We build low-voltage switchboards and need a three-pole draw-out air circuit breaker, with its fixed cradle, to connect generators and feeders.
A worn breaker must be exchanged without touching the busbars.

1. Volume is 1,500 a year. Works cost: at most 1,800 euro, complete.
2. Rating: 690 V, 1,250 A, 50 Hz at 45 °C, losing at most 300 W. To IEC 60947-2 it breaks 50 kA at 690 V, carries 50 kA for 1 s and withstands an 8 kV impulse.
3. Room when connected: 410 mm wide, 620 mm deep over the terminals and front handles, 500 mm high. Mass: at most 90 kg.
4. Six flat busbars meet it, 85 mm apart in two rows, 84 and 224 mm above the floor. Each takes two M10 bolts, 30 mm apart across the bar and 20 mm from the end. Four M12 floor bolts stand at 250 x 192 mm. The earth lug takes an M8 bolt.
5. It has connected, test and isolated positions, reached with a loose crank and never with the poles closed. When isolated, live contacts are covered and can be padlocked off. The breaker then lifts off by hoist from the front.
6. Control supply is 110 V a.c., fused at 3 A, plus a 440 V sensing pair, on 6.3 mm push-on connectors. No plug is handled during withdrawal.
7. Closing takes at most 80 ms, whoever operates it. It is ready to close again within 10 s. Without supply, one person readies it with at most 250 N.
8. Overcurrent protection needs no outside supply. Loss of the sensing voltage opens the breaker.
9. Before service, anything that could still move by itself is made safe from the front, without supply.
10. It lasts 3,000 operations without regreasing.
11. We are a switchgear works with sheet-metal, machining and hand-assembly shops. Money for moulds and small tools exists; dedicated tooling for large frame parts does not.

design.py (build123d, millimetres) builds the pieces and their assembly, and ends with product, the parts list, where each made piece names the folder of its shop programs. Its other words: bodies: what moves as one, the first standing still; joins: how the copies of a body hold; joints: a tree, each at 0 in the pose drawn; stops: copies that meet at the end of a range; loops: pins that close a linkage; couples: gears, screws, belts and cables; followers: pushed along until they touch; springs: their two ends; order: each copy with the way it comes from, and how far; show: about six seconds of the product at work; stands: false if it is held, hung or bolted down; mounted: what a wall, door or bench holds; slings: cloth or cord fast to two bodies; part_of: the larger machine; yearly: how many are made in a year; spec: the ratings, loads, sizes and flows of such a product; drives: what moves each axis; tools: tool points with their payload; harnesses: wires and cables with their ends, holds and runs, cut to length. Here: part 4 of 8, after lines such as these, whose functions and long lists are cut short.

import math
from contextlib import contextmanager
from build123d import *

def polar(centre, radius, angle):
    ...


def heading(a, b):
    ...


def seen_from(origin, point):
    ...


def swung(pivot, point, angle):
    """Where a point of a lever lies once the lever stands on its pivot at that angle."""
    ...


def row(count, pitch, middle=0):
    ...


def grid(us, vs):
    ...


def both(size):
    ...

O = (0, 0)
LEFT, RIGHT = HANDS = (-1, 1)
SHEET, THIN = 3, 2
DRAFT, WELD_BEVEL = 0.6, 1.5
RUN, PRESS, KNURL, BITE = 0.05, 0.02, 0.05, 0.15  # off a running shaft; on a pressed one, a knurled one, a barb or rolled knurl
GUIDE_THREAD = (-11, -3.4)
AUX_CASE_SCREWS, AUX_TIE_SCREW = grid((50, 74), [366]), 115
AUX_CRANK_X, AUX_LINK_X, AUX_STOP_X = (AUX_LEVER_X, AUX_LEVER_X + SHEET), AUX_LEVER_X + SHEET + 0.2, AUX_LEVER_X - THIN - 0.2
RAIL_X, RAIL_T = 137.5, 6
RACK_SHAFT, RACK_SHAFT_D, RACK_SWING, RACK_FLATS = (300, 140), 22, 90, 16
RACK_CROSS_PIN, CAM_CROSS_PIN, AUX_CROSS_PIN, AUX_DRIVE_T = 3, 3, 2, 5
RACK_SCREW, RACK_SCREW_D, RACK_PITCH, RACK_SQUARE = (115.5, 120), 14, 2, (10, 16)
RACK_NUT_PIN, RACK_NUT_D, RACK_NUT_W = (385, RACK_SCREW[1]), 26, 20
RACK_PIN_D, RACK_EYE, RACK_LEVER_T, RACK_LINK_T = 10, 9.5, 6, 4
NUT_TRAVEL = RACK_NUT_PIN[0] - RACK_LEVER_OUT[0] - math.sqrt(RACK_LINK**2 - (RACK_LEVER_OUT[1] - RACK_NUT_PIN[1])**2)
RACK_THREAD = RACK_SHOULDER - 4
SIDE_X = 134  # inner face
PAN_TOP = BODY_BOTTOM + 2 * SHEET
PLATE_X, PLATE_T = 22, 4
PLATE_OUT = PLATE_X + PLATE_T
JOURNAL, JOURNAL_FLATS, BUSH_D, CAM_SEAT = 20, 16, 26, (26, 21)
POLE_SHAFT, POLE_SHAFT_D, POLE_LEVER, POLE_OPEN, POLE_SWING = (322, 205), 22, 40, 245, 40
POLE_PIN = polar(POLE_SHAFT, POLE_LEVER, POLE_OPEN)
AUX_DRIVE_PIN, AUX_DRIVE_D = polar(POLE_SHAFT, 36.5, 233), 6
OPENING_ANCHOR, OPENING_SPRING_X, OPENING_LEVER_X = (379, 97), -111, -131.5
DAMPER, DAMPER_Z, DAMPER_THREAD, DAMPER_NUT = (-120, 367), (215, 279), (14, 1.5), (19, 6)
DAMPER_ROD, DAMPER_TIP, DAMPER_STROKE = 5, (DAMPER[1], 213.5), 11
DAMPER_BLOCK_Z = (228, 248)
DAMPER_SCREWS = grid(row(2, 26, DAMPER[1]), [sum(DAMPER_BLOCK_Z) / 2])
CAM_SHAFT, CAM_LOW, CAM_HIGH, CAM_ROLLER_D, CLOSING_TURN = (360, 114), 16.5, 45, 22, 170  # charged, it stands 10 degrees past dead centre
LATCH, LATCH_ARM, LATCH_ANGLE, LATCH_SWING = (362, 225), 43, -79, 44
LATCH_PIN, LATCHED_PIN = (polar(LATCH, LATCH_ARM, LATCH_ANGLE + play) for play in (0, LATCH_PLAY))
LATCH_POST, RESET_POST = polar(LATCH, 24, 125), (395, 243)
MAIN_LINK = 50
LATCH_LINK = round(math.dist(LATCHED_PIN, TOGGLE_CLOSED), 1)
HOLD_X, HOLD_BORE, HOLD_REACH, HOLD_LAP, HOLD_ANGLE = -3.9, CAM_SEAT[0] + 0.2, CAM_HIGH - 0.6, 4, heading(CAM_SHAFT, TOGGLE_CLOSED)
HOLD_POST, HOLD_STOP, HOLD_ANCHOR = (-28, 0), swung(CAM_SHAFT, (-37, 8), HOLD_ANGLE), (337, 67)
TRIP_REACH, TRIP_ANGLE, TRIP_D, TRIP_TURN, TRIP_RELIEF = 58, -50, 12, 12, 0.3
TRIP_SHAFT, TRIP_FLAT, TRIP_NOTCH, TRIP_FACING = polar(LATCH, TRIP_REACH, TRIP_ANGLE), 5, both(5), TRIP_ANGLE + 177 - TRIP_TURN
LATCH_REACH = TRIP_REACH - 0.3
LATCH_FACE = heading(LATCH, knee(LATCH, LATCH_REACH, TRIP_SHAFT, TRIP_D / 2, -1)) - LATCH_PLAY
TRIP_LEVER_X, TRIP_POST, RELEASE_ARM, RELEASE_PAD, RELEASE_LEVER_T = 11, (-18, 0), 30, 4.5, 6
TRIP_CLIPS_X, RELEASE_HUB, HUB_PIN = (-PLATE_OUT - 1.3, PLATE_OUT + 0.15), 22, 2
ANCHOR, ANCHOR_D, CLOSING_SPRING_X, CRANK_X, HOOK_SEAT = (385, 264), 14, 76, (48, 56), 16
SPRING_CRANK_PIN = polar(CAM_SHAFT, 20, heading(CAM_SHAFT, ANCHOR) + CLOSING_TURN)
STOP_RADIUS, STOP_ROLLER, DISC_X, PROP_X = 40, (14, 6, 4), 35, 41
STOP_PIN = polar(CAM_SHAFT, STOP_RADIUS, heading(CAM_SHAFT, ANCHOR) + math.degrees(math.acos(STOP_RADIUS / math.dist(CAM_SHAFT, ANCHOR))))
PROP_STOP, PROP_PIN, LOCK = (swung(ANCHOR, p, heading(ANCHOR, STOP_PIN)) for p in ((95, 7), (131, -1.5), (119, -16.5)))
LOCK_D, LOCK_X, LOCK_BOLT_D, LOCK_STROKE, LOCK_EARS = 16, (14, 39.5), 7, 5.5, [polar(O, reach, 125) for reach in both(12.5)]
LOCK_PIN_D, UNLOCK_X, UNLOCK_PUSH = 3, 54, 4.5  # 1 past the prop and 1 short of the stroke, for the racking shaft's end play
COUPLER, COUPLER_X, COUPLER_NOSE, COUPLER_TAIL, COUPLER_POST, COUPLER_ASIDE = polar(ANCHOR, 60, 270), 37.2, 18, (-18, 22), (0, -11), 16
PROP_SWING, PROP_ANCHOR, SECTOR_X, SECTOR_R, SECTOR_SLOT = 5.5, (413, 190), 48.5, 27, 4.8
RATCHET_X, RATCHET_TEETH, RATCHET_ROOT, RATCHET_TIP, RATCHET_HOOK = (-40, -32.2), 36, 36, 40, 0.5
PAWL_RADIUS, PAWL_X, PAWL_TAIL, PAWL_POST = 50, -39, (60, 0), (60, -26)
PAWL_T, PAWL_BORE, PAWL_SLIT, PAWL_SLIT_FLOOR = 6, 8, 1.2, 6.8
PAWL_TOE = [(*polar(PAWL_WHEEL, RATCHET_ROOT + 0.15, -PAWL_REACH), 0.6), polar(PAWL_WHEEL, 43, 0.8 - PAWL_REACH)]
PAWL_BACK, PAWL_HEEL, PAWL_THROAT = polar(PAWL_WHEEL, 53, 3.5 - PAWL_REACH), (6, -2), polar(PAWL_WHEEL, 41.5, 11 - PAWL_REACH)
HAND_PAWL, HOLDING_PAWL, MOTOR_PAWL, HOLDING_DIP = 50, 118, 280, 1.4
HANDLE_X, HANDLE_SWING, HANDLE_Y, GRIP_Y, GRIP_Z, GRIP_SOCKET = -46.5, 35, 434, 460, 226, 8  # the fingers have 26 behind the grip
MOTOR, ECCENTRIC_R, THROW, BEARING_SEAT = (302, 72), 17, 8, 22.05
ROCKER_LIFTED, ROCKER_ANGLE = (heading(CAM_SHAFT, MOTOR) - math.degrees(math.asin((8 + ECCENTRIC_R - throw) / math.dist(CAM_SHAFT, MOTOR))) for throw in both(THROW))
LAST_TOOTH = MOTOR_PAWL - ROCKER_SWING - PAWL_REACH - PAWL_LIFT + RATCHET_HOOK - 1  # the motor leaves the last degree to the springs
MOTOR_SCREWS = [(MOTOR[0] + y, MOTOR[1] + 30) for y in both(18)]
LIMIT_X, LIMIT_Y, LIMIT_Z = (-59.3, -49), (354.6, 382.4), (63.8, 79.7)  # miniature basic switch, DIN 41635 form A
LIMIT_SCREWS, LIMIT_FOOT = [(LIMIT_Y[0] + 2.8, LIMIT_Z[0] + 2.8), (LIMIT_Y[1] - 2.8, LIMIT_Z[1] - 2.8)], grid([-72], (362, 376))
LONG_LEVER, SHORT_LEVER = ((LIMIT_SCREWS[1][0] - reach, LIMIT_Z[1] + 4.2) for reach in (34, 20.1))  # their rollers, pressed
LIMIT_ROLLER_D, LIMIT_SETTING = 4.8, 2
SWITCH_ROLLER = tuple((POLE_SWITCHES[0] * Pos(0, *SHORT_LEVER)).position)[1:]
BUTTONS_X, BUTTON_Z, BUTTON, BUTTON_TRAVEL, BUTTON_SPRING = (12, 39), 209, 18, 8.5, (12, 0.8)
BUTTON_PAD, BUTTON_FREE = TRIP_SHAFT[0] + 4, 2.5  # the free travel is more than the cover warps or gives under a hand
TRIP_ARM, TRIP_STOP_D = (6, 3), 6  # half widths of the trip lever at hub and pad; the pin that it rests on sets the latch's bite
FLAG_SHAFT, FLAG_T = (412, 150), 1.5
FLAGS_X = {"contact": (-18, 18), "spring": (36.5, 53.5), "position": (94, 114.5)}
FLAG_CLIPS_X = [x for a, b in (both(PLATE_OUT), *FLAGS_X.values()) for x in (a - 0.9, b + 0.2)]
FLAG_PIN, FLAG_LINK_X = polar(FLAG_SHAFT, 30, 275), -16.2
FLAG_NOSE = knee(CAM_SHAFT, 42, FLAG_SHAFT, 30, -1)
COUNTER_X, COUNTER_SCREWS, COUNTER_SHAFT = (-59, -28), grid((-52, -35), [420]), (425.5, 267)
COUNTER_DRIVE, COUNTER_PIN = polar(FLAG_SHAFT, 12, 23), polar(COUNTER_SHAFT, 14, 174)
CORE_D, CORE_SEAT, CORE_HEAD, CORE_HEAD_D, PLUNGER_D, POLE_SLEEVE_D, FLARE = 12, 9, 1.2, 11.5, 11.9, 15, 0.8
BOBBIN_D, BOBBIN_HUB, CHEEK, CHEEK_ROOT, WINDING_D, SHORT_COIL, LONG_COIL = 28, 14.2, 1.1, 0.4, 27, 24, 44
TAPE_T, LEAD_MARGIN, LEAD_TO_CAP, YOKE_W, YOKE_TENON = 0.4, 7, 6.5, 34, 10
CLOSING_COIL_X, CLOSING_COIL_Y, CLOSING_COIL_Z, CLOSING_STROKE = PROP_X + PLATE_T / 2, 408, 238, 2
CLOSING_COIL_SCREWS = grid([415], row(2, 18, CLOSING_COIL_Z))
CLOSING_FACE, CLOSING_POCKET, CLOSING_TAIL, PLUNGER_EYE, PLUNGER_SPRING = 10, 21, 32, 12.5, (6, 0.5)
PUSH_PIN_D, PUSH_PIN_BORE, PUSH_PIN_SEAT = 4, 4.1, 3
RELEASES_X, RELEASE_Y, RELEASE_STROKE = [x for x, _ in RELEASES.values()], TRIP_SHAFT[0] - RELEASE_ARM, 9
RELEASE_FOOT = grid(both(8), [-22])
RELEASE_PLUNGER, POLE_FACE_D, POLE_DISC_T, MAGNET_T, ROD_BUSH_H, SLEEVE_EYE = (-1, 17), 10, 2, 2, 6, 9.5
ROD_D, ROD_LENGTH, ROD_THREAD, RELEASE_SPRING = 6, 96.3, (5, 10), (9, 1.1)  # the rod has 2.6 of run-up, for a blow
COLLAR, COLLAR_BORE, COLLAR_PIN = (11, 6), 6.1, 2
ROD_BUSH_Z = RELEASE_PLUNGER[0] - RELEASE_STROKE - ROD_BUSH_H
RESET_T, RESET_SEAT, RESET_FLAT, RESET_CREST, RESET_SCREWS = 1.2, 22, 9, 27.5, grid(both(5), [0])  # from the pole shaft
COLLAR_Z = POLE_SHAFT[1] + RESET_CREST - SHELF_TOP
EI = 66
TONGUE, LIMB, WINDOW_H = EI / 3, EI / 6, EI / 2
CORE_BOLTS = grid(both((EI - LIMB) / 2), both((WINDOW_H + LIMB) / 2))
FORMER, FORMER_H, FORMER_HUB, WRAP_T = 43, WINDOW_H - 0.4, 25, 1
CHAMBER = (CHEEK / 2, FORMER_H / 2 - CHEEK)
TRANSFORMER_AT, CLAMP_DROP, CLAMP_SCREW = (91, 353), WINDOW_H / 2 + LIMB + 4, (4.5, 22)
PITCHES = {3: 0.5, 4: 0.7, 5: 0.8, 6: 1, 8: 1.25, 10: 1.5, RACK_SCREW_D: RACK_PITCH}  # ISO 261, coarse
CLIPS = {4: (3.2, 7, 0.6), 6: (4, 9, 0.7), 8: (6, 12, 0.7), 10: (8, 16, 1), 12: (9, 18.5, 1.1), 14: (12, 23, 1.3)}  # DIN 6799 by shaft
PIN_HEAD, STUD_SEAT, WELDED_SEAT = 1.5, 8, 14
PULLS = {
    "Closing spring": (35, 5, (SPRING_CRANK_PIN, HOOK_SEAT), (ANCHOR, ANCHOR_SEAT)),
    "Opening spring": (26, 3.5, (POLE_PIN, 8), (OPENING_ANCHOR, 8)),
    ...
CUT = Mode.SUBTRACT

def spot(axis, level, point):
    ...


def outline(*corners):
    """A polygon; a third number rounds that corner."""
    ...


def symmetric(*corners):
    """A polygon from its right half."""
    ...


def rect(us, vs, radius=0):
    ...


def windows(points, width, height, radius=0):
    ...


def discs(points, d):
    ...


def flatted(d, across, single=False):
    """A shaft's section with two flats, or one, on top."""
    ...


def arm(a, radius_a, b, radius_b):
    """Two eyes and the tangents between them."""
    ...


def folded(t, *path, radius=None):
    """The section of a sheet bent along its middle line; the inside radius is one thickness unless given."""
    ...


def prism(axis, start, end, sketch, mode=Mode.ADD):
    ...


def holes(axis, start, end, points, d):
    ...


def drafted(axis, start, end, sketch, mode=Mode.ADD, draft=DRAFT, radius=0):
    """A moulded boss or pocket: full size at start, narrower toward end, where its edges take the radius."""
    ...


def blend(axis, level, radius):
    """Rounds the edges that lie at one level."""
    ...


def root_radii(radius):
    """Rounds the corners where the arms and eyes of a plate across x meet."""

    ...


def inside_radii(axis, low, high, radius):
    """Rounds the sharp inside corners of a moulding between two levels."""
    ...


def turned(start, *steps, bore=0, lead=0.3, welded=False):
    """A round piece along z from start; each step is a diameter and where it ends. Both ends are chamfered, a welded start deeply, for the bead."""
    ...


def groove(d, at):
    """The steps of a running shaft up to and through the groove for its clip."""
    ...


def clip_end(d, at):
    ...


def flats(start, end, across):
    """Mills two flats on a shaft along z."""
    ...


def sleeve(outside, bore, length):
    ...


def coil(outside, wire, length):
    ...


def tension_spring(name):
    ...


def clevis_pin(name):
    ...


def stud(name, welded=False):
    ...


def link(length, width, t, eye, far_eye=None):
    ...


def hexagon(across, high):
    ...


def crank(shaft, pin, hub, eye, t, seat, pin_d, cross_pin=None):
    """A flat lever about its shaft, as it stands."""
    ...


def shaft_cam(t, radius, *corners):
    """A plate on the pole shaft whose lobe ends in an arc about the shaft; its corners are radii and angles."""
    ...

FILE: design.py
def make_holding_prop():
    # Rides on the cam shaft beside the cam, and keeps the poles closed while the springs are charged again; a trip rolls the toggle off its end
    with BuildPart() as part:
        prism("x", 0, SHEET, discs([O], 32))
        prism("x", 0, SHEET, outline((0, -HOLD_LAP), (HOLD_REACH, -HOLD_LAP), (HOLD_REACH, 7), (0, 12)))
        prism("x", 0, SHEET, arm(O, 5, (-40, 0), 5))
        holes("x", 0, SHEET, [O], HOLD_BORE)
        holes("x", 0, SHEET, [HOLD_POST], 4)
    return part.part


def make_cam_spacer():
    return sleeve(32, 26.1, PLATE_X - 6.2)


def make_shaft_sleeve():
    return sleeve(26 - RUN, JOURNAL, CRANK_X[0] + RATCHET_X[0])


def make_ratchet_wheel():
    # One tooth is missing under the motor's pawl, so that the motor runs free once the springs are charged
    pitch, t = 360 / RATCHET_TEETH, RATCHET_X[1] - RATCHET_X[0]
    corners = []
    for k in range(RATCHET_TEETH):
        angle = LAST_TOOTH + (k + 1) * pitch
        corners += [polar(O, RATCHET_TIP, angle), (*polar(O, RATCHET_ROOT, angle - RATCHET_HOOK), 0.5)][k == 0:]
    with BuildPart() as part:
        prism("x", 0, t, outline(*corners))
        prism("x", 0, t, flatted(JOURNAL, JOURNAL_FLATS + RUN), CUT)
    return part.part


def make_pawl():
    tail = (PAWL_TAIL[0] - PAWL_RADIUS, 0)
    with BuildPart() as part:
        prism("x", 0, PAWL_T, outline(*PAWL_TOE, (*PAWL_BACK, 4), PAWL_HEEL, (-5, 0), (*PAWL_THROAT, 3)))
        prism("x", 0, PAWL_T, discs([O], PAWL_BORE + 5))
        prism("x", 0, PAWL_T, arm(O, 4, tail, 2.5))
        prism("x", *row(2, PAWL_SLIT, PAWL_T / 2), rect((PAWL_SLIT_FLOOR, 15), both(5)), CUT)  # for the spring's hook
        holes("x", 0, PAWL_T, [O], PAWL_BORE)
        holes("x", 0, PAWL_T, [tail], 2)
    return part.part


def make_pawl_stud():
    return stud("Pawl stud")


def make_holding_pawl_stud():
    return stud("Holding pawl stud", welded=True)


def pawl_arms(t, angle):
    """The arms of a lever on the cam shaft that carry a pawl and its spring."""
    pivot, post = polar(O, PAWL_RADIUS, angle), swung(O, PAWL_POST, angle)
    prism("x", 0, t, arm(O, 8, pivot, 8))
    prism("x", 0, t, arm(pivot, 6, post, 5))
    holes("x", 0, t, [pivot], STUD_SEAT)
    holes("x", 0, t, [post], 4)


def make_charging_handle():
    elbow, top = seen_from(CAM_SHAFT, (HANDLE_Y, CAM_SHAFT[1])), seen_from(CAM_SHAFT, (GRIP_Y, GRIP_Z + GRIP_SOCKET))
    with BuildPart() as part:
        prism("x", 0, 6, discs([O], 40))
        prism("x", 0, 6, outline((0, -9), (elbow[0] + 7, -9, 12), (elbow[0] + 6, 64, 8), (top[0] + 5, top[1] - 30, 12), (top[0] + 5, top[1]), (top[0] - 5, top[1]),
                                 (top[0] - 5, top[1] - 25, 6), (elbow[0] - 7, 70, 12), (elbow[0] - 8, 9, 4), (0, 9)))
        pawl_arms(6, HAND_PAWL)
        holes("x", 0, 6, [O], 26)
        holes("y", *row(2, 10, top[0]), [(3, top[1] - GRIP_SOCKET)], 3)
    return part.part


def make_handle_grip():
    with BuildPart() as part:
        drafted("z", -11, 11, windows([O], 64, 17, 4))
        fillet(part.faces().sort_by(Axis.Z)[-1].edges(), 2)
        drafted("z", -11, 8, windows(grid(both(17.3), [0]), 23.5, 11, 2), CUT, radius=1)
        drafted("z", -11, GRIP_SOCKET, windows([O], 6.4, 10.4), CUT)
        holes("y", 5, 9, [O], 3.4)
    return part.part


def make_motor_rocker():
    with BuildPart() as part:
        prism("x", 0, 5, discs([O], 34))
        prism("x", 0, 5, arm(O, 8, polar(O, 79, ROCKER_ANGLE), 8))
        pawl_arms(5, MOTOR_PAWL)
        root_radii(2)
        holes("x", 0, 5, [O], JOURNAL)
    return part.part


def make_motor_eccentric():
    with BuildPart() as part:
        prism("x", 0, 6, discs([polar(O, THROW, ROCKER_ANGLE + 90)], 2 * ECCENTRIC_R))
        prism("x", 0, 6, flatted(10.15, 8.6), CUT)
    return part.part


def make_gear_motor():
    ears = [seen_from(MOTOR, p) for p in MOTOR_SCREWS]
    with BuildPart() as part:
        turned(0, (50, 52), (54, 82), (22, 86), lead=1)
        for ear in ears:
            prism("z", 0, SHEET, arm(O, 12, ear, 7))
        holes("z", 0, SHEET, ears, 7)
        holes("z", 70, 86, [O], 10.05)
    return part.part


def make_gear_motor_shaft():
    with BuildPart() as part:
        turned(70, (10, SIDE_X - PLATE_OUT - 0.5), (8, SIDE_X - PLATE_OUT + 7), lead=1)
        flats(SIDE_X - PLATE_OUT - 6.5, SIDE_X - PLATE_OUT, 8.5)
    return part.part


def microswitch(roller):
    middle = sum(LIMIT_X) / 2
    with BuildPart() as part:
        prism("x", *LIMIT_X, rect(LIMIT_Y, LIMIT_Z, 2.8))
        prism("x", *row(2, 4, middle), arm((LIMIT_Y[1] - 6, LIMIT_Z[1]), 0.4, polar(roller, 2, 270), 0.3))
        prism("x", *row(2, 4.8, middle), discs([roller], LIMIT_ROLLER_D))
        holes("x", *LIMIT_X, LIMIT_SCREWS, 3.1)
    return part.part


def make_limit_switch():
    # The left spring crank presses its roller; it is set to cut the motor in its last stroke
    return microswitch(LONG_LEVER)


def make_pole_switch():
    return microswitch(SHORT_LEVER)


def make_limit_bracket():
    web, foot = LIMIT_X[0] - THIN / 2, PAN_TOP + THIN / 2
    with BuildPart() as part:
        prism("y", LIMIT_Y[0] - 2, LIMIT_Y[1] + 2, folded(THIN, (-78, foot), (web, foot), (web, LIMIT_Z[1] + 2)))
        holes("x", LIMIT_X[0] - THIN, LIMIT_X[0], LIMIT_SCREWS, 3)
        for x, y in LIMIT_FOOT:
            prism("z", PAN_TOP, PAN_TOP + THIN, arm((x, y - LIMIT_SETTING), 2.25, (x, y + LIMIT_SETTING), 2.25), CUT)
    return part.part


def make_spring_crank():
    return crank(CAM_SHAFT, SPRING_CRANK_PIN, 17, 11, CRANK_X[1] - CRANK_X[0], flatted(JOURNAL - RUN - PRESS, JOURNAL_FLATS), 12, CAM_CROSS_PIN)


def make_spring_crank_pin():
    with BuildPart() as part:
        turned(CRANK_X[0], (12 + KNURL, CRANK_X[1]), (12, CLOSING_SPRING_X + 5.2), (15, CLOSING_SPRING_X + 7))
    return part.part


def make_hook_bush():
    # The closing spring's hook lies still in its groove while the crank pin turns inside
    with BuildPart() as part:
        turned(CRANK_X[1] + 0.2, (HOOK_SEAT + 3, CLOSING_SPRING_X - 3), (HOOK_SEAT, CLOSING_SPRING_X + 3), (HOOK_SEAT + 3, CLOSING_SPRING_X + 5), bore=12.1)
    return part.part


def make_opening_spring_pin():
    with BuildPart() as part:
        turned(-6, (8 + KNURL, 0), (11, 8), (8, 26), (11, 28))
    return part.part


def make_opening_spring_stud():
    with BuildPart() as part:
        turned(-SHEET, (8, 0), (14, SIDE_X + OPENING_SPRING_X - 3), (8, SIDE_X + OPENING_SPRING_X + 3), (11, SIDE_X + OPENING_SPRING_X + 5), welded=True)
    return part.part


def make_stop_disc():
    # Carries the roller that rests on the closing prop; the spring flag drops into its notch when charged
    nose = heading(CAM_SHAFT, FLAG_NOSE)
    with BuildPart() as part:
        prism("x", 0, 5, discs([O], 100))
        prism("x", 0, 5, outline(*[swung(O, p, nose) for p in ((38, -7), (55, -12), (55, 40), (38, 40))]), CUT)
        prism("x", 0, 5, flatted(JOURNAL, JOURNAL_FLATS + 2 * RUN), CUT)
        holes("x", 0, 5, [seen_from(CAM_SHAFT, STOP_PIN)], STUD_SEAT)
    return part.part


def make_stop_stud():
    return stud("Stop stud")


def make_stop_roller():
    return sleeve(*STOP_ROLLER)


def make_closing_prop():
    way, length = heading(ANCHOR, STOP_PIN), math.dist(ANCHOR, STOP_PIN) - STOP_ROLLER[0] / 2
    eye, bolt = seen_from(ANCHOR, COUPLER), seen_from(ANCHOR, LOCK)
    with BuildPart() as part:
        prism("x", 0, PLATE_T, outline(*[swung(O, p, way) for p in ((0, -9), (length, -4), (length, 4), (0, 4))]))
        prism("x", 0, PLATE_T, arm(O, 12, eye, 8))
        prism("x", 0, PLATE_T, Pos(*eye) * rect((2, 7), (COUPLER_POST[1] - 3, 0), 1))  # stops the coupler by its post
        prism("x", 0, PLATE_T, discs([seen_from(ANCHOR, (BUTTON_PAD - 7, CLOSING_COIL_Z))], 12))
        prism("x", 0, PLATE_T, discs([seen_from(ANCHOR, PROP_PIN)], 10))
        prism("x", 0, PLATE_T, Rot(0, 0, way) * outline((108, 0), (112, -13, 1.5), (126, -13, 1.5), (128, 0)))  # this fork meets the lock's bolt, and passes its pin
        prism("x", 0, PLATE_T, arm(bolt, LOCK_PIN_D / 2 + 0.4, swung(O, bolt, PROP_SWING + 0.3), LOCK_PIN_D / 2 + 0.4), CUT)
        holes("x", 0, PLATE_T, [O], ANCHOR_D)
        holes("x", 0, PLATE_T, [seen_from(ANCHOR, PROP_PIN)], 4)
        holes("x", 0, PLATE_T, [eye], STUD_SEAT)
    return part.part


def make_closing_coupler():
    # The close button reaches the prop only through its nose. Closing poles tip it under the button's stem, where it stays until the button is let go
    elbow = (-1, COUPLER_TAIL[1])
    with BuildPart() as part:
        prism("x", 0, SHEET, arm(O, 6, COUPLER_POST, 4.5))
        prism("x", 0, SHEET, discs([O], 2 * COUPLER_NOSE) & rect((0, 2 * COUPLER_NOSE), (-1.5, 4)))
        prism("x", 0, SHEET, arm(O, 4, elbow, 3.5))
        prism("x", 0, SHEET, arm(elbow, 3.5, COUPLER_TAIL, 3))
        holes("x", 0, SHEET, [O], 6)
        holes("x", 0, SHEET, [COUPLER_POST], 4)
    return part.part


def make_coupler_stud():
    return stud("Coupler stud")


def make_coupler_cam():
    rim = math.dist(POLE_SHAFT, swung(COUPLER, COUPLER_TAIL, -COUPLER_ASIDE)) - 3
    return shaft_cam(SHEET, rim, (12, -40), (42, 30), (rim + 0.5, 50.5), (2 * rim, 61), (rim + 0.5, 72), (12, 140))


def make_lock_magnet():
    with BuildPart() as part:
        turned(LOCK_X[0], (LOCK_D, LOCK_X[1]))
        for ear in LOCK_EARS:
            prism("z", PLATE_OUT, PLATE_OUT + THIN, arm(O, LOCK_D / 2 + 1, ear, 3.5))
        holes("z", PLATE_OUT, PLATE_OUT + THIN, LOCK_EARS, 3.4)
        holes("z", PLATE_X - LOCK_STROKE, LOCK_X[1], [O], LOCK_BOLT_D + RUN)
    return part.part


def make_lock_bolt():
    # Its spring holds it behind the closing prop while the undervoltage release is dead, unless its release pin is pushed
    tip = UNLOCK_X + UNLOCK_PUSH - LOCK_PIN_D / 2 - PLATE_X
    with BuildPart() as part:
        turned(0, (LOCK_BOLT_D, PROP_X + 3.5 - PLATE_X))
        prism("z", 0, tip, discs([O], LOCK_PIN_D))
        with Locations((0, 0, tip)):
            Sphere(LOCK_PIN_D / 2)
    return part.part


def make_unlocking_ramp():
    # Pushes the lock's bolt back as the body reaches the isolated position, so that the close button discharges the springs without a supply
    reach = round(math.dist(RACK_SHAFT, LOCK), 1)
    with BuildPart() as part:
        prism("x", 0, THIN, discs([O], 32))
        prism("x", 0, THIN, outline((0, -14), (reach - 9, -2), (reach, -2), (reach, 4), (reach - 6, 4), (0, 14)))
        prism("y", reach - 6, reach + 2.5, folded(THIN, (THIN / 2, 4), (THIN / 2, -4), (THIN / 2 + 6, -14.5)))
        holes("x", 0, THIN, [O], RACK_SHAFT_D)
    return part.part


def make_pole_shaft():
    shoulder, end = SIDE_X - 2.2, RAIL_X + RAIL_T
    with BuildPart() as part:
        turned(-SIDE_X - PLATE_T, (JOURNAL - RUN, -shoulder), (POLE_SHAFT_D, shoulder), (JOURNAL - RUN, end), lead=0.5)
        flats(end - AUX_DRIVE_T, end, JOURNAL_FLATS)
        holes("x", *both(JOURNAL), [(0, end - AUX_DRIVE_T / 2)], AUX_CROSS_PIN)
        prism("y", RESET_FLAT, POLE_SHAFT_D, windows(grid([0], RELEASES_X), POLE_SHAFT_D, RESET_SEAT), CUT)
        holes("y", RESET_FLAT - 9, RESET_FLAT, [(v, x + u) for x in RELEASES_X for u, v in RESET_SCREWS], 4)
    return part.part


def make_pole_lever():
    return crank(POLE_SHAFT, POLE_PIN, 16, 9, SHEET, discs([O], POLE_SHAFT_D), 8.1)


def make_switch_cam():
    # Holds the roller of a pole switch down while the poles are open
    nose = 6
    lobe = polar(O, math.dist(POLE_SHAFT, SWITCH_ROLLER) - LIMIT_ROLLER_D / 2 - nose, heading(POLE_SHAFT, SWITCH_ROLLER))
    with BuildPart() as part:
        prism("x", *both(SHEET / 2), arm(O, 16, lobe, nose))
        holes("x", *both(SHEET / 2), [O], POLE_SHAFT_D)
    return part.part


def make_opening_lever():
    return crank(POLE_SHAFT, POLE_PIN, 16, 9, 6, discs([O], POLE_SHAFT_D), 8)


def make_aux_drive_crank():
    return crank(POLE_SHAFT, AUX_DRIVE_PIN, 15, 6.5, AUX_DRIVE_T, flatted(JOURNAL, JOURNAL_FLATS + PRESS), AUX_DRIVE_D, AUX_CROSS_PIN)


def make_opening_buffer():
    return sleeve(14, 7.7, 8)


def make_damper_lever():
    # Meets the damper's rod over the last 14 degrees of opening
    face = heading(POLE_SHAFT, DAMPER_TIP) - math.degrees(math.asin(DAMPER_ROD / 2 / math.dist(POLE_SHAFT, DAMPER_TIP)))
    with BuildPart() as part:
        prism("x", *both(3), discs([O], 32))
        prism("x", *both(3), Rot(0, 0, face) * outline((0, 15), (34, 0, 10), (52, 0, 1), (52, -7, 4), (0, -15)))
        holes("x", *both(3), [O], POLE_SHAFT_D)
    return part.part


def make_damper_block():
    with BuildPart() as part:
        prism("z", *DAMPER_BLOCK_Z, rect((-SIDE_X, 25 - SIDE_X), row(2, 38, DAMPER[1])))
        holes("z", *DAMPER_BLOCK_Z, [DAMPER], DAMPER_THREAD[0] + 0.5)
        holes("x", -SIDE_X, 13 - SIDE_X, DAMPER_SCREWS, 6)
    return part.part


def make_damper():
    nose, tail = DAMPER_Z
    with BuildPart() as part:
        turned(nose, (DAMPER_THREAD[0], tail), lead=0.8)
        holes("z", nose, nose + 27, [O], DAMPER_ROD + RUN)
    return part.part


def make_damper_rod():
    with BuildPart() as part:
        prism("z", DAMPER_TIP[1], DAMPER_Z[0] + 26, discs([O], DAMPER_ROD))
        with Locations((0, 0, DAMPER_TIP[1])):
            Sphere(DAMPER_ROD / 2)
    return part.part


def make_damper_nut():
    with BuildPart() as part:
        hexagon(*DAMPER_NUT)
        holes("z", 0, DAMPER_NUT[1], [O], DAMPER_THREAD[0])
    return part.part


def make_main_link():
    return link(MAIN_LINK, 16, SHEET, 8)


def make_latch_link():
    return link(LATCH_LINK, 17, SHEET, 8, 11)


def make_roller_bush():
    return sleeve(11 + PRESS, 8, 15)


def make_cam_roller():
    return sleeve(CAM_ROLLER_D, 11.1, 8.6)


def make_lever_pin():
    return clevis_pin("Lever pin")


def make_toggle_pin():
    return clevis_pin("Toggle pin")


def make_main_pin():
    # Joins toggle, pole shaft and middle pole, and carries the contact flag's link under its head
    with BuildPart() as part:
        turned(-1.5, (11, 0), *clip_end(8, 27.2))
    return part.part


def make_main_pin_spacer():
    return sleeve(12, 8.1, 3.3)


def make_trip_latch():
    pin, post = seen_from(LATCH, LATCH_PIN), seen_from(LATCH, LATCH_POST)
    with BuildPart() as part:
        prism("x", -4, 4, discs([O], 22))
        prism("x", -4, 4, arm(O, 8.5, pin, 8.5))
        prism("x", -4, 4, arm(O, 7, post, 5))
        prism("x", -4, 4, outline(O, pin, polar(O, LATCH_REACH - 0.5, LATCH_FACE - 9), polar(O, LATCH_REACH, LATCH_FACE)))
        holes("x", -4, 4, [O], 10)
        holes("x", -4, 4, [pin], 8)
        holes("x", -4, 4, [post], 4)
    return part.part


def make_latch_pivot():
    return clevis_pin("Latch pivot")


def make_latch_spacer():
    return sleeve(13, 10.1, PLATE_X - 4.2)


def make_trip_shaft():
    # Cut to half its section where the latch bears; the long flat keys the levers
    left, right = (x + hand * RELEASE_LEVER_T / 2 for x, hand in zip(RELEASES_X, HANDS))
    with BuildPart() as part:
        turned(left, *[step for x in TRIP_CLIPS_X for step in groove(TRIP_D, x)], (TRIP_D - RUN, right))
        prism("z", *TRIP_NOTCH, outline(*[swung(O, p, TRIP_FACING) for p in ((-TRIP_RELIEF, -10), (10, -10), (10, 10), (-TRIP_RELIEF, 10))]), CUT)
        prism("z", left, right, rect(both(10), (TRIP_FLAT, 10)), CUT)
        holes("y", *both(TRIP_D), grid([0], RELEASES_X), HUB_PIN)
    return part.part


def trip_seat():
    d = TRIP_D - RUN - KNURL
    return flatted(d, TRIP_FLAT + d / 2, single=True)


def make_trip_lever():
    pad = (0, BUTTON_Z - TRIP_SHAFT[1])
    with BuildPart() as part:
        prism("x", 0, PLATE_T, discs([O], 20))
        prism("x", 0, PLATE_T, arm(O, TRIP_ARM[0], pad, TRIP_ARM[1]))
        prism("x", 0, PLATE_T, discs([pad], 8))
        prism("x", 0, PLATE_T, arm(O, 5, TRIP_POST, 5))
        root_radii(2)
        prism("x", 0, PLATE_T, trip_seat(), CUT)
        holes("x", 0, PLATE_T, [TRIP_POST], 4)
    return part.part


def make_release_lever():
    with BuildPart() as part:
        prism("x", 0, RELEASE_LEVER_T, discs([O], RELEASE_HUB))
        prism("x", 0, RELEASE_LEVER_T, arm((0, -1.5), RELEASE_PAD + 1, (-RELEASE_ARM, -1), RELEASE_PAD - 1.5))
        prism("x", 0, RELEASE_LEVER_T, discs([(-RELEASE_ARM, 0)], 2 * RELEASE_PAD))
        root_radii(3)
        prism("x", 0, RELEASE_LEVER_T, trip_seat(), CUT)
        holes("z", *both(RELEASE_HUB), [(RELEASE_LEVER_T / 2, 0)], HUB_PIN)
    return part.part


def make_flag_shaft():
    with BuildPart() as part:
        turned(-PLATE_OUT - 2.5, *[step for x in sorted(FLAG_CLIPS_X) for step in groove(6, x)], (6 - RUN, max(FLAG_CLIPS_X) + 2.5))
    return part.part


FLAG_TILTS = {"contact": 23, "spring": -12, "position": 11}


def flag_point(name, point):
    return swung(O, seen_from(FLAG_SHAFT, point), -FLAG_TILTS[name])


def flag(name, tail, tail_radius):
    """A stirrup whose face shows in a window of the cover; its left cheek has a tail."""
    left, right = FLAGS_X[name]
    cheeks = left + FLAG_T / 2, right - FLAG_T / 2
    prism("z", *both(12), folded(FLAG_T, (cheeks[0], 16), (cheeks[0], 23), (cheeks[1], 23), (cheeks[1], 16)))
    for x in (left, right - FLAG_T):
        prism("x", x, x + FLAG_T, outline((-6, -5, 3), (16, -12), (16, 12), (-6, 5, 3)))
    prism("x", left, left + FLAG_T, arm(O, tail_radius, tail, tail_radius))
    holes("x", left, right, [O], 6.1)


def make_contact_flag():
    pin = flag_point("contact", FLAG_PIN)
    with BuildPart() as part:
        flag("contact", pin, 4.5)
        holes("x", FLAGS_X["contact"][0], 0, [pin, flag_point("contact", COUNTER_DRIVE)], 4)
    return part.part


def make_spring_flag():
    nose, left = flag_point("spring", FLAG_NOSE), FLAGS_X["spring"][0]
    with BuildPart() as part:
        flag("spring", nose, 2.5)
        prism("x", left, left + FLAG_T, discs([nose], 8))
    return part.part


def make_position_flag():
    pin, half = flag_point("position", RACK_NUT_PIN), RACK_PIN_D / 2 + 0.1
    far = polar(O, math.dist(FLAG_SHAFT, polar(RACK_NUT_PIN, NUT_TRAVEL + 1, 180)), heading(O, pin))
    with BuildPart() as part:
        flag("position", far, half + 2.5)
        prism("x", *FLAGS_X["position"], arm(polar(pin, -1, heading(O, pin)), half, far, half), CUT)
    return part.part


def make_flag_link():
    return link(math.dist(POLE_PIN, FLAG_PIN), 13, FLAG_T, 8.1, 4)


def make_counter_link():
    # From the contact flag to the counter's lever, so that each closing of the poles is counted; it is cranked to pass the cover's wells
    elbow, top = (seen_from(COUNTER_DRIVE, p) for p in ((413, 182), COUNTER_PIN))
    with BuildPart() as part:
        prism("x", 0, FLAG_T, arm(O, 4, elbow, 3.5))
        prism("x", 0, FLAG_T, arm(elbow, 3.5, top, 4))
        holes("x", 0, FLAG_T, [O, top], 4)
    return part.part


def make_flag_pin():
    return clevis_pin("Flag pin")


def make_link_pin():
    return clevis_pin("Link pin")


def make_aux_lever_stud():
    return stud("Aux lever stud")


def make_aux_guide_stud():
    return stud("Aux guide stud")


def make_closing_spring():
    return tension_spring("Closing spring")


def make_opening_spring():
    return tension_spring("Opening spring")


def make_latch_spring():
    return tension_spring("Latch spring")


def make_trip_spring():
    return tension_spring("Trip spring")


def make_prop_spring():
    return tension_spring("Prop spring")


def make_holding_spring():
    return tension_spring("Holding spring")


def make_handle_spring():
    return tension_spring("Handle spring")


def make_rocker_spring():
    return tension_spring("Rocker spring")


def make_pawl_spring():
    return tension_spring("Pawl spring")


def make_stopper_spring():
    return tension_spring("Stopper spring")


def make_shutter_spring():
    return tension_spring("Shutter spring")


def make_aux_spring():
    return tension_spring("Aux spring")


# ---------------------------------------------------------------- Solenoids and control transformer


def yoke(length, eye, staked):
    """A stirrup that returns the coil's flux; its two tenons are spread over the cap."""
    wall, top = (YOKE_W - THIN) / 2, THIN + length
    head = YOKE_TENON + 2 * staked
    prism("y", *both(BOBBIN_D / 2), folded(THIN, (-wall, top), (-wall, THIN / 2), (wall, THIN / 2), (wall, top), radius=1))
    for x in both(wall):
        prism("x", *row(2, THIN, x), rect(both(YOKE_TENON / 2), (top, top + THIN)))
        prism("x", *row(2, THIN, x), rect(both(head / 2), (top + THIN, top + THIN + 1.2 * YOKE_TENON / head)))
    holes("z", 0, THIN, [O], eye)


def make_closing_yoke(staked=True):
    with BuildPart() as part:
        yoke(SHORT_COIL, CORE_SEAT, staked)
        holes("x", -YOKE_W / 2, 0, [(z - CLOSING_COIL_Z, y - CLOSING_COIL_Y) for y, z in CLOSING_COIL_SCREWS], 4)
    return part.part


def flare(mode):
    """The cone in which a pole sleeve's rim is spread."""
    bore, rim = CORE_D / 2, POLE_SLEEVE_D / 2
    revolve(Plane.XZ * outline((bore, THIN - FLARE), (rim, THIN - FLARE), (rim + FLARE, THIN), (bore, THIN)), Axis.Z, mode=mode)


def release_yoke(length, staked):
    with BuildPart() as part:
        prism("z", 0, THIN, rect(both(13), (RELEASE_FOOT[0][1] - 5, 0), 3))
        yoke(length, POLE_SLEEVE_D, staked)
        flare(CUT)
        holes("z", 0, THIN, RELEASE_FOOT, 4)
    return part.part


def make_trip_yoke(staked=True):
    return release_yoke(SHORT_COIL, staked)


def make_undervoltage_yoke(staked=True):
    return release_yoke(LONG_COIL, staked)


def yoke_cap(eye):
    with BuildPart() as part:
        prism("z", 0, THIN, windows([O], YOKE_W, BOBBIN_D, 1))
        prism("z", 0, THIN, windows(grid(both(YOKE_W / 2), [0]), 2 * THIN + 0.3, YOKE_TENON + 0.2), CUT)
        holes("z", 0, THIN, [O], eye)
    return part.part


def make_yoke_cap():
    return yoke_cap(CORE_SEAT)


def make_plunger_cap():
    return yoke_cap(PLUNGER_EYE)


def bobbin(length):
    # Its bore widens toward both ends, and its cheeks thin toward the rim
    bore, hub, rim = CORE_D / 2 + 0.1, BOBBIN_HUB / 2, BOBBIN_D / 2
    mouth = bore + length / 2 * math.tan(math.radians(DRAFT))
    cheek = [(mouth, 0), (rim - 0.1, 0), (rim, CHEEK - 0.1), (hub, CHEEK, CHEEK_ROOT)]
    with BuildPart() as part:
        revolve(Plane.XZ * outline((bore, length / 2), *cheek, *[(r, length - z, *root) for r, z, *root in cheek[::-1]]), Axis.Z)
    return part.part


def make_short_bobbin():
    return bobbin(SHORT_COIL)


def make_long_bobbin():
    return bobbin(LONG_COIL)


def winding(length):
    with BuildPart() as part:
        revolve(Plane.XZ * rect((BOBBIN_HUB / 2, WINDING_D / 2), (0, length - 2 * CHEEK), CHEEK_ROOT), Axis.Z)
    return part.part


def make_closing_winding():
    return winding(SHORT_COIL)


def make_trip_winding():
    return winding(SHORT_COIL)


def make_undervoltage_winding():
    return winding(LONG_COIL)


def tape(length):
    # The leads leave the winding beside its far edge, well clear of the earthed cap
    return coil(WINDING_D + 2 * TAPE_T, TAPE_T, length - 2 * CHEEK - LEAD_MARGIN)


def make_short_tape():
    return tape(SHORT_COIL)


def make_long_tape():
    return tape(LONG_COIL)


def fixed_core(face, staked, bore=0):
    """Its shoulder stands on the sheet, and its spigot is riveted over outside."""
    spigot = CORE_SEAT - PRESS
    with BuildPart() as part:
        if staked:
            turned(-CORE_HEAD, (CORE_HEAD_D, 0), (spigot, THIN), (CORE_D, face), bore=bore)
        else:
            turned(-round(CORE_HEAD * (CORE_HEAD_D**2 - bore**2) / (spigot**2 - bore**2), 1), (spigot, THIN), (CORE_D, face), bore=bore)
    return part.part


def make_closing_core(staked=True):
    return fixed_core(CLOSING_FACE, staked, PUSH_PIN_BORE)


def make_trip_core(staked=True):
    return fixed_core(SHORT_COIL + 2 * THIN - RELEASE_PLUNGER[1] - POLE_DISC_T - MAGNET_T, staked)


def make_undervoltage_core(staked=True):
    return fixed_core(LONG_COIL + 2 * THIN - RELEASE_PLUNGER[1], staked)


def make_holding_magnet():
    return sleeve(CORE_D, 0, MAGNET_T)


def make_pole_disc():
    # Takes the plunger's blow off the brittle magnet
    with BuildPart() as part:
        prism("z", 0, POLE_DISC_T, discs([O], CORE_D))
    return part.part


def make_closing_plunger():
    face, pocket = CLOSING_FACE + CLOSING_STROKE, (PLUNGER_SPRING[0] + 0.5) / 2
    with BuildPart() as part:
        turned(face, (PLUNGER_D, CLOSING_TAIL), bore=PUSH_PIN_SEAT)
        revolve(Plane.XZ * outline((0, face), (pocket, face), (pocket, CLOSING_POCKET - 0.15), (0, CLOSING_POCKET + 1.8)), Axis.Z, mode=CUT)
    return part.part


def make_push_pin():
    # Non-magnetic; its clip stops the plunger's return against the core's head
    neck, _, t = CLIPS[PUSH_PIN_D]
    with BuildPart() as part:
        turned(BUTTON_PAD - 0.5 - CLOSING_COIL_Y, (PUSH_PIN_D, -CORE_HEAD - t), (neck, 0.05 - CORE_HEAD), (PUSH_PIN_D, CLOSING_POCKET + 0.6), (PUSH_PIN_SEAT + KNURL, CLOSING_TAIL))
    return part.part


def make_plunger_spring():
    return coil(*PLUNGER_SPRING, CLOSING_POCKET - CLOSING_FACE)

def make_pole_sleeve(staked=True):
    # Leads the flux from the yoke into the plunger; its floor backs the rod's bush against the plunger's blow
    with BuildPart() as part:
        turned(ROD_BUSH_Z - 1.3, (POLE_SLEEVE_D, -2), (POLE_SLEEVE_D + 2, 0), (POLE_SLEEVE_D, THIN) if staked else (POLE_SLEEVE_D - PRESS, THIN + 0.3), bore=SLEEVE_EYE)
        revolve(Plane.XZ * outline((0, SHEET), (CORE_D / 2, SHEET), (CORE_D / 2, ROD_BUSH_Z), (0, ROD_BUSH_Z - 0.3 * CORE_D)), Axis.Z, mode=CUT)
        if staked:
            flare(Mode.ADD)
    return part.part


def make_rod_bush():
    return sleeve(CORE_D + PRESS, ROD_D + RUN, ROD_BUSH_H)


def make_release_plunger():
    # Its face is narrowed, which crowds the flux: it holds with 65 N against the spring's 41
    (heel, face), (thread, reach) = RELEASE_PLUNGER, ROD_THREAD
    with BuildPart() as part:
        turned(heel, (PLUNGER_D, face - 1), (POLE_FACE_D, face))
        holes("z", heel, heel + reach + 1, [O], thread)
    return part.part


def make_release_rod():
    heel, (thread, reach) = RELEASE_PLUNGER[0], ROD_THREAD
    with BuildPart() as part:
        turned(heel - ROD_LENGTH, (ROD_D, heel), (thread - 1.2, heel + 2), (thread, heel + reach), lead=0.5)
        holes("y", *both(ROD_D), [(0, COLLAR_Z + COLLAR[1] / 2)], COLLAR_PIN)
    return part.part


def make_release_collar():
    with BuildPart() as part:
        turned(0, COLLAR, bore=COLLAR_BORE)
        holes("y", *both(COLLAR[0]), [(0, COLLAR[1] / 2)], COLLAR_PIN)
    return part.part


def make_release_spring():
    return coil(*RELEASE_SPRING, ROD_BUSH_Z - COLLAR_Z - COLLAR[1])


def make_reset_leaf():
    # As the poles open, its fork lifts the rod's collar until the plunger seals
    t, half, reach = RESET_T, COLLAR[0] / 2, RELEASE_Y - POLE_SHAFT[0]
    root, crest = RESET_FLAT + t / 2, RESET_CREST - t / 2
    knuckle, shoulder = (15, root), (reach - 2.5, crest)
    with BuildPart() as part:
        prism("x", *both(half), folded(t, (0, root), knuckle, shoulder, (reach + 2.5, crest), (reach + 7, crest - 2.5), radius=5))
        prism("z", RESET_FLAT, RESET_FLAT + t, symmetric((RESET_SEAT / 2 - 1, -6, 2), (RESET_SEAT / 2 - 1, 6, 2), (half, 12)))
        prism("x", *both(ROD_D / 2 + 0.4), Pos(*shoulder) * Rot(0, 0, heading(knuckle, shoulder)) * rect((-10, 15), both(15)), CUT)
        holes("z", RESET_FLAT, RESET_FLAT + t, RESET_SCREWS, 4.5)
    return part.part


def make_transformer_core():
    with BuildPart() as part:
        prism("x", *both(TONGUE / 2), rect(both(EI / 2), (-WINDOW_H / 2 - LIMB, WINDOW_H / 2)))
        prism("x", *both(TONGUE / 2), windows(grid(both((TONGUE + LIMB) / 2), [0]), LIMB, WINDOW_H), CUT)
        holes("x", *both(TONGUE / 2), CORE_BOLTS, 4.5)
    return part.part


def make_transformer_yoke():
    with BuildPart() as part:
        prism("x", *both(TONGUE / 2), rect(both(EI / 2), (WINDOW_H / 2, WINDOW_H / 2 + LIMB)))
        holes("x", *both(TONGUE / 2), CORE_BOLTS, 4.5)
    return part.part


def former_hub():
    """Two of its sides are crowned, so that the mould's slides draw."""
    half = FORMER_HUB / 2
    return symmetric((0, -half - 0.2), (half, -half, 1), (half, half, 1), (0, half + 0.2))


def make_transformer_bobbin():
    # A wall parts the chambers of the 440 V and 110 V windings
    low, high = CHAMBER
    with BuildPart() as part:
        prism("z", 0, FORMER_H / 2, symmetric((0, -FORMER / 2), (FORMER / 2, 0.3 - FORMER / 2, 3), (FORMER / 2, FORMER / 2 - 0.3, 3), (0, FORMER / 2)))
        prism("y", *both(FORMER), symmetric((0, low), (FORMER / 2, low - 0.2), (FORMER / 2, high + 0.2), (0, high)), CUT)
        prism("z", 0, FORMER_H / 2, former_hub())
        split(bisect_by=Plane.YZ)
        inside_radii("z", 0, FORMER_H / 2, CHEEK_ROOT)
        mirror(about=Plane.YZ)
        drafted("z", FORMER_H / 2, 0, windows([O], TONGUE + 0.7, TONGUE + 0.7, 0.6), CUT)
        mirror(about=Plane.XY)
    return part.part


def transformer_winding():
    with BuildPart() as part:
        prism("z", *CHAMBER, windows([O], FORMER - 4, FORMER - 4, 8))
        prism("z", *CHAMBER, former_hub(), CUT)
        for level in CHAMBER:
            blend("z", level, CHEEK_ROOT + 0.1)
    return part.part


def make_primary_winding():
    return transformer_winding()


def make_secondary_winding():
    return transformer_winding()


def make_primary_wrap():
    # Varnished to the bobbin's cheeks, it seals the 440 V winding from the core and the secondary
    with BuildPart() as part:
        prism("z", *CHAMBER, windows([O], FORMER - 4 + 2 * WRAP_T, FORMER - 4 + 2 * WRAP_T, 8 + WRAP_T))
        prism("z", *CHAMBER, windows([O], FORMER - 4, FORMER - 4, 8), CUT)
    return part.part


def make_core_clamp():
    face, web, foot = TONGUE / 2, (TONGUE + THIN) / 2, THIN / 2 - CLAMP_DROP
    with BuildPart() as part:
        prism("y", *both(EI / 2), folded(THIN, (0.5, foot), (web, foot), (web, WINDOW_H / 2 + LIMB)))
        prism("x", face, face + THIN, windows([O], FORMER + 2, WINDOW_H + 1, 1), CUT)
        holes("x", face, face + THIN, CORE_BOLTS, 4.5)
        holes("z", -CLAMP_DROP, THIN - CLAMP_DROP, [CLAMP_SCREW], 4)
    return part.part


# ---------------------------------------------------------------- Materials

PIECES = {}


def made(material, finish, names, **more):
    for name in names.split(", "):
        PIECES[name] = {"folder": name.lower().replace(" ", "_"), "material": material, "finish": finish, **more}


def bought(name, what, **more):
    PIECES[name] = {"bought": what, **more}
    return name


def tapped(axis, start, end, points, d, male=False, pitch=None):
    return [{"male": male, "d": d, "pitch": pitch or PITCHES[d], "from": spot(axis, start, p), "to": spot(axis, end, p)} for p in points]


ZINC, BLACK = "zinc steel", "#26262a plastic"
made("steel DC01", "#d8dde0 paint", "Base sheet")
made("steel DC01", "black paint", "Front barrier, Relay back")
made("steel DC01", "white paint", "Contact flag, Spring flag, Position flag")
made("steel DC01", ZINC, "Cradle side left, Cradle side right, Floor channel, Front floor channel, Rear tie, Upright left, Upright right, Stay pad, Cross plate, Rail channel, "
     "Fixing bracket, Terminal retainer, Block holder, Aux bracket left, Aux bracket right, Aux switch crank, Aux link, Aux lever, Aux lever angle, "
     "Aux stop link, Shutter ramp left, Shutter ramp right, Body side left, Body side right, Floor pan, Shelf, Cross member, Plug rail, "
     "Relay case, Relay face, Undervoltage case, Case foot, Vent frame, Flag link, Counter link, Unlocking ramp, Limit bracket, Yoke cap, Plunger cap, Core clamp")
made("steel DC01", ZINC, "Closing yoke, Trip yoke, Undervoltage yoke", set=True)
made("steel DC01", "nickel", "Arc runner, Pole disc")
made("steel DC01", "nickel", "Splitter plate, Arc horn", set=True)
made("mild steel S235", ZINC, "Trip lever, Release lever, Racking interlock, Coupler cam, Position sector, Switch cam, Wheel stud, Opening spring stud, "
     "Damper block")
made("structural steel S355", ZINC, "Slide rail, Racking shaft, Racking crank, Racking crank pin, Racking lever, Racking link, Pole shaft, Pole lever, Opening lever, "
     "Aux drive crank, Charging handle, Stop disc, Inner racking cheek, Outer racking cheek, Rail keeper, Position stopper, Damper lever, Handle stop, "
     "Centre plate left, Centre plate right, Pawl pad")
made("free-cutting steel 11SMnPb30", ZINC, "Guide bush, Guide sleeve, Rail tie, Latch stop, Latch spacer, Cam spacer, Main pin spacer, "
     "Board pillar, Button stem, Flag shaft, Flag pin, Link pin, Aux lever stud, Aux guide stud, Release collar, Cheek spacer, Stopper pivot, Coupler stud, Keeper stud")
made("free-cutting steel 11SMnPb30", "nickel", "Closing plunger, Release plunger")
made("mild steel S235", "nickel", "Closing core, Trip core, Undervoltage core, Pole sleeve", set=True)
made("stainless steel 303", "stainless steel", "Release rod", threads=tapped("z", RELEASE_PLUNGER[0] + 2, RELEASE_PLUNGER[0] + ROD_THREAD[1], [O], ROD_THREAD[0], True))
made("steel C45", ZINC, "Fork left, Fork right, Rail roller, Body wheel, Spring anchor, Spring crank, Main link, Latch link, "
     "Opening spring pin, Stop stud, Shaft sleeve, Closing coupler")
made("alloy steel 42CrMo4", ZINC, "Pawl stud, Holding pawl stud")
made("free-cutting steel 11SMnPb30", ZINC, "Guide pin", threads=tapped("z", *GUIDE_THREAD, [O], 6, True))
made("steel C45", ZINC, "Racking screw", threads=tapped("z", 1, RACK_THREAD, [O], RACK_SCREW_D, True))
made("phosphor bronze", "bronze", "Racking nut", threads=tapped("y", *both(RACK_NUT_D / 2), [O], RACK_SCREW_D))
made("phosphor bronze", "bronze", "Hook bush, Thrust block, Half bearing")
made("alloy steel 42CrMo4", "blackened steel", "Cam shaft, Trip shaft, Spring crank pin, Main pin, Toggle pin, Latch pivot, Racking pin, Finger pin")
made("case-hardening steel 16MnCr5", "blackened steel", "Closing cam, Cam roller, Roller bush, Ratchet wheel, Pawl, Trip latch, Closing prop, Motor rocker, Motor eccentric, "
     "Holding prop, Stop roller")
made("stainless steel 304", "stainless steel", "Cluster plate, Carrier bracket, Vent mesh")
made("stainless steel 303", "stainless steel", "Carrier pivot, Push pin")
made("bolt steel 23MnB4", ZINC, "Roller stud, Carrier link pin, Lever pin")
made("stainless spring steel 301", "stainless steel", "Cluster spring, Reset leaf", flexible=True)
made("spring steel", ZINC, "Aux spring")
made("spring steel", "blackened steel", ", ".join([*(name for name in PULLS if name not in PIECES), "Contact spring", "Button spring", "Plunger spring", "Release spring"]))
made("beryllium copper", "silver", "Earth spring", flexible=True)  # the conductive grade, C17510
made("phosphor bronze", "silver", "Control contact", flexible=True)
made("brass C260", "silver", "Control tab, Plug strip")
made("copper ETP", "silver", "Terminal, Blade, Earth blade, Contact block, Cluster finger, Main finger, Arcing finger")
made("silver contact AgNi", "silver", "Moving main tip")
made("silver contact AgSnO2", "silver", "Fixed main tip")  # an unlike pair does not weld
made("tungsten-copper contact", "silver", "Fixed arcing tip, Moving arcing tip")
made("BMC", BLACK, "Terminal housing, Pole base, Pole cover, Chute cap, Contact carrier, Blade support")
made("PBT-GF30 V0", BLACK, "Control block, Control plug, Plug head, Handle grip")
made("PBT-GF30 V0", "#3a3e46 plastic", "CT case")
made("PBT-GF30 V0", "white plastic", "Short bobbin, Long bobbin, Transformer bobbin")
made("PC-ABS V0", "#33322f plastic", "Front cover")
made("PC V0", "#c4ccd8 plastic", "Block cover")
made("PC V0", "#c0281e plastic", "Open button", folder="button")
made("PC V0", "#157a4a plastic", "Close button", folder="button")
made("acetal (POM)", "white plastic", "Shutter bush")
made("GPO-3 laminate", "#8f2a25 plastic", "Contact guard, Shutter, Row barrier, Gas shield")
made("GPO-3 laminate", "#b9a585 plastic", "Chute liner, Chute baffle")
made("G10 laminate", "#9aa070 plastic", "Pole link")
made("grain-oriented electrical steel", "steel", "CT core")
made("electrical steel M400-50A", "steel", "Transformer core, Transformer yoke")
made("copper winding", "copper", "CT winding, Closing winding, Trip winding, Undervoltage winding, Primary winding, Secondary winding")
made("insulation winding", BLACK, "Short tape, Long tape, Primary wrap")
made("cast epoxy", "#3a3e46 plastic", "CT potting")
made("FR4", "green plastic", "Relay board, Undervoltage board")

AUX_SWITCH, GEAR_MOTOR = "rotary auxiliary switch 5 make 5 break 16 A 380 V", "gear motor 110 V 50 W 150 rpm with suppressor"
bought("Aux switch", AUX_SWITCH, finish="#3b3c44 plastic", material="PBT-GF30 V0", grams=420)
bought("Aux switch shaft", AUX_SWITCH, finish=ZINC, material="steel C45", grams=40, threads=tapped("z", AUX_CRANK_X[1], AUX_CRANK_X[1] - 8, [O], 4))
bought("Tie screw", f"pan head screw DIN 7985 M4x{AUX_TIE_SCREW}", finish=ZINC, material="steel C45", threads=tapped("z", 0, -AUX_TIE_SCREW, [O], 4, True))
bought("Gear motor", GEAR_MOTOR, finish=ZINC, material="steel DC01", grams=900)
bought("Gear motor shaft", GEAR_MOTOR, finish="steel", material="steel C45", grams=30)
SHOCK_ABSORBER = "hydraulic shock absorber M14x1.5, stroke 12, 15 J"
bought("Damper", SHOCK_ABSORBER, finish="nickel", material="steel C45", grams=60, threads=tapped("z", *DAMPER_Z, [O], DAMPER_THREAD[0], True, DAMPER_THREAD[1]))
bought("Damper rod", SHOCK_ABSORBER, finish="chrome", material="steel C45", grams=5)
bought("Damper nut", "thin hexagon nut M14x1.5", finish=ZINC, material="steel C45", grams=7, threads=tapped("z", 0, DAMPER_NUT[1], [O], DAMPER_THREAD[0], False, DAMPER_THREAD[1]))
STROKE_COUNTER = "mechanical stroke counter with lever, 5 digits, stroke 38 to 55 degrees"
bought("Counter lever", STROKE_COUNTER, finish=ZINC, material="steel DC01", grams=4)
bought("Counter", STROKE_COUNTER, finish=BLACK, material="ABS", grams=45, threads=tapped("z", 0, -7, COUNTER_SCREWS, 3))
bought("Limit switch", "sealed roller-lever microswitch 250 V 5 A with leads", finish=BLACK, material="PBT-GF30 V0", grams=14)
bought("Pole switch", "sealed roller-lever changeover microswitch 250 V 5 A with leads", finish=BLACK, material="PBT-GF30 V0", grams=14)
bought("Main braid", "flexible copper braid 8 x 45 mm2 with pressed ends", finish="copper", material="copper ETP", grams=300)
bought("Arcing braid", "flexible copper braid 70 mm2 with pressed ends", finish="copper", material="copper ETP", grams=46)
bought("Tie mount", "self-adhesive cable tie mount 12.5 x 12.5", finish="white plastic", material="PA6 V0")
bought("Flanged bush", "sintered bronze flanged bush 20x26x6", finish="bronze", material="sintered bronze", grams=13)
bought("Rod bush", "sintered bronze bush 6x12x6", finish="bronze", material="sintered bronze", grams=4)
bought("Holding magnet", f"MAGNET {CORE_D}x{MAGNET_T}")  # NdFeB, N42SH
bought("Bearing outer ring", "BEARING 608")
bought("Bearing inner ring", "BEARING 608")
bought("Trip bearing outer ring", "BEARING 6801")
bought("Trip bearing inner ring", "BEARING 6801")
LOCK_SOLENOID = "flanged tubular locking solenoid actuator 110 V d.c. 2.5 W, spring return, with release pin and leads"
bought("Lock magnet", LOCK_SOLENOID, finish="nickel", material="steel DC01", grams=28)
bought("Lock bolt", LOCK_SOLENOID, finish="nickel", material="steel C45", grams=4)
bought("Opening buffer", "polyurethane buffer sleeve 14x7.7x8", finish="black rubber", material="rubber PU", grams=1)
bought("Twin spring post", "centre-grooved pin with two necks 4x20", finish="steel", material="steel C45")
bought("Tapping screw", "TAPPING 3.9x22", finish=ZINC)
bought("Clinch stud", "STUD M6x12")
bought("Motor stud", "STUD M5x12")
bought("Weld nut", "hexagon weld nut DIN 929 M8", finish=ZINC, material="steel DC01", grams=5, threads=tapped("z", 0, 6.5, [O], 8))
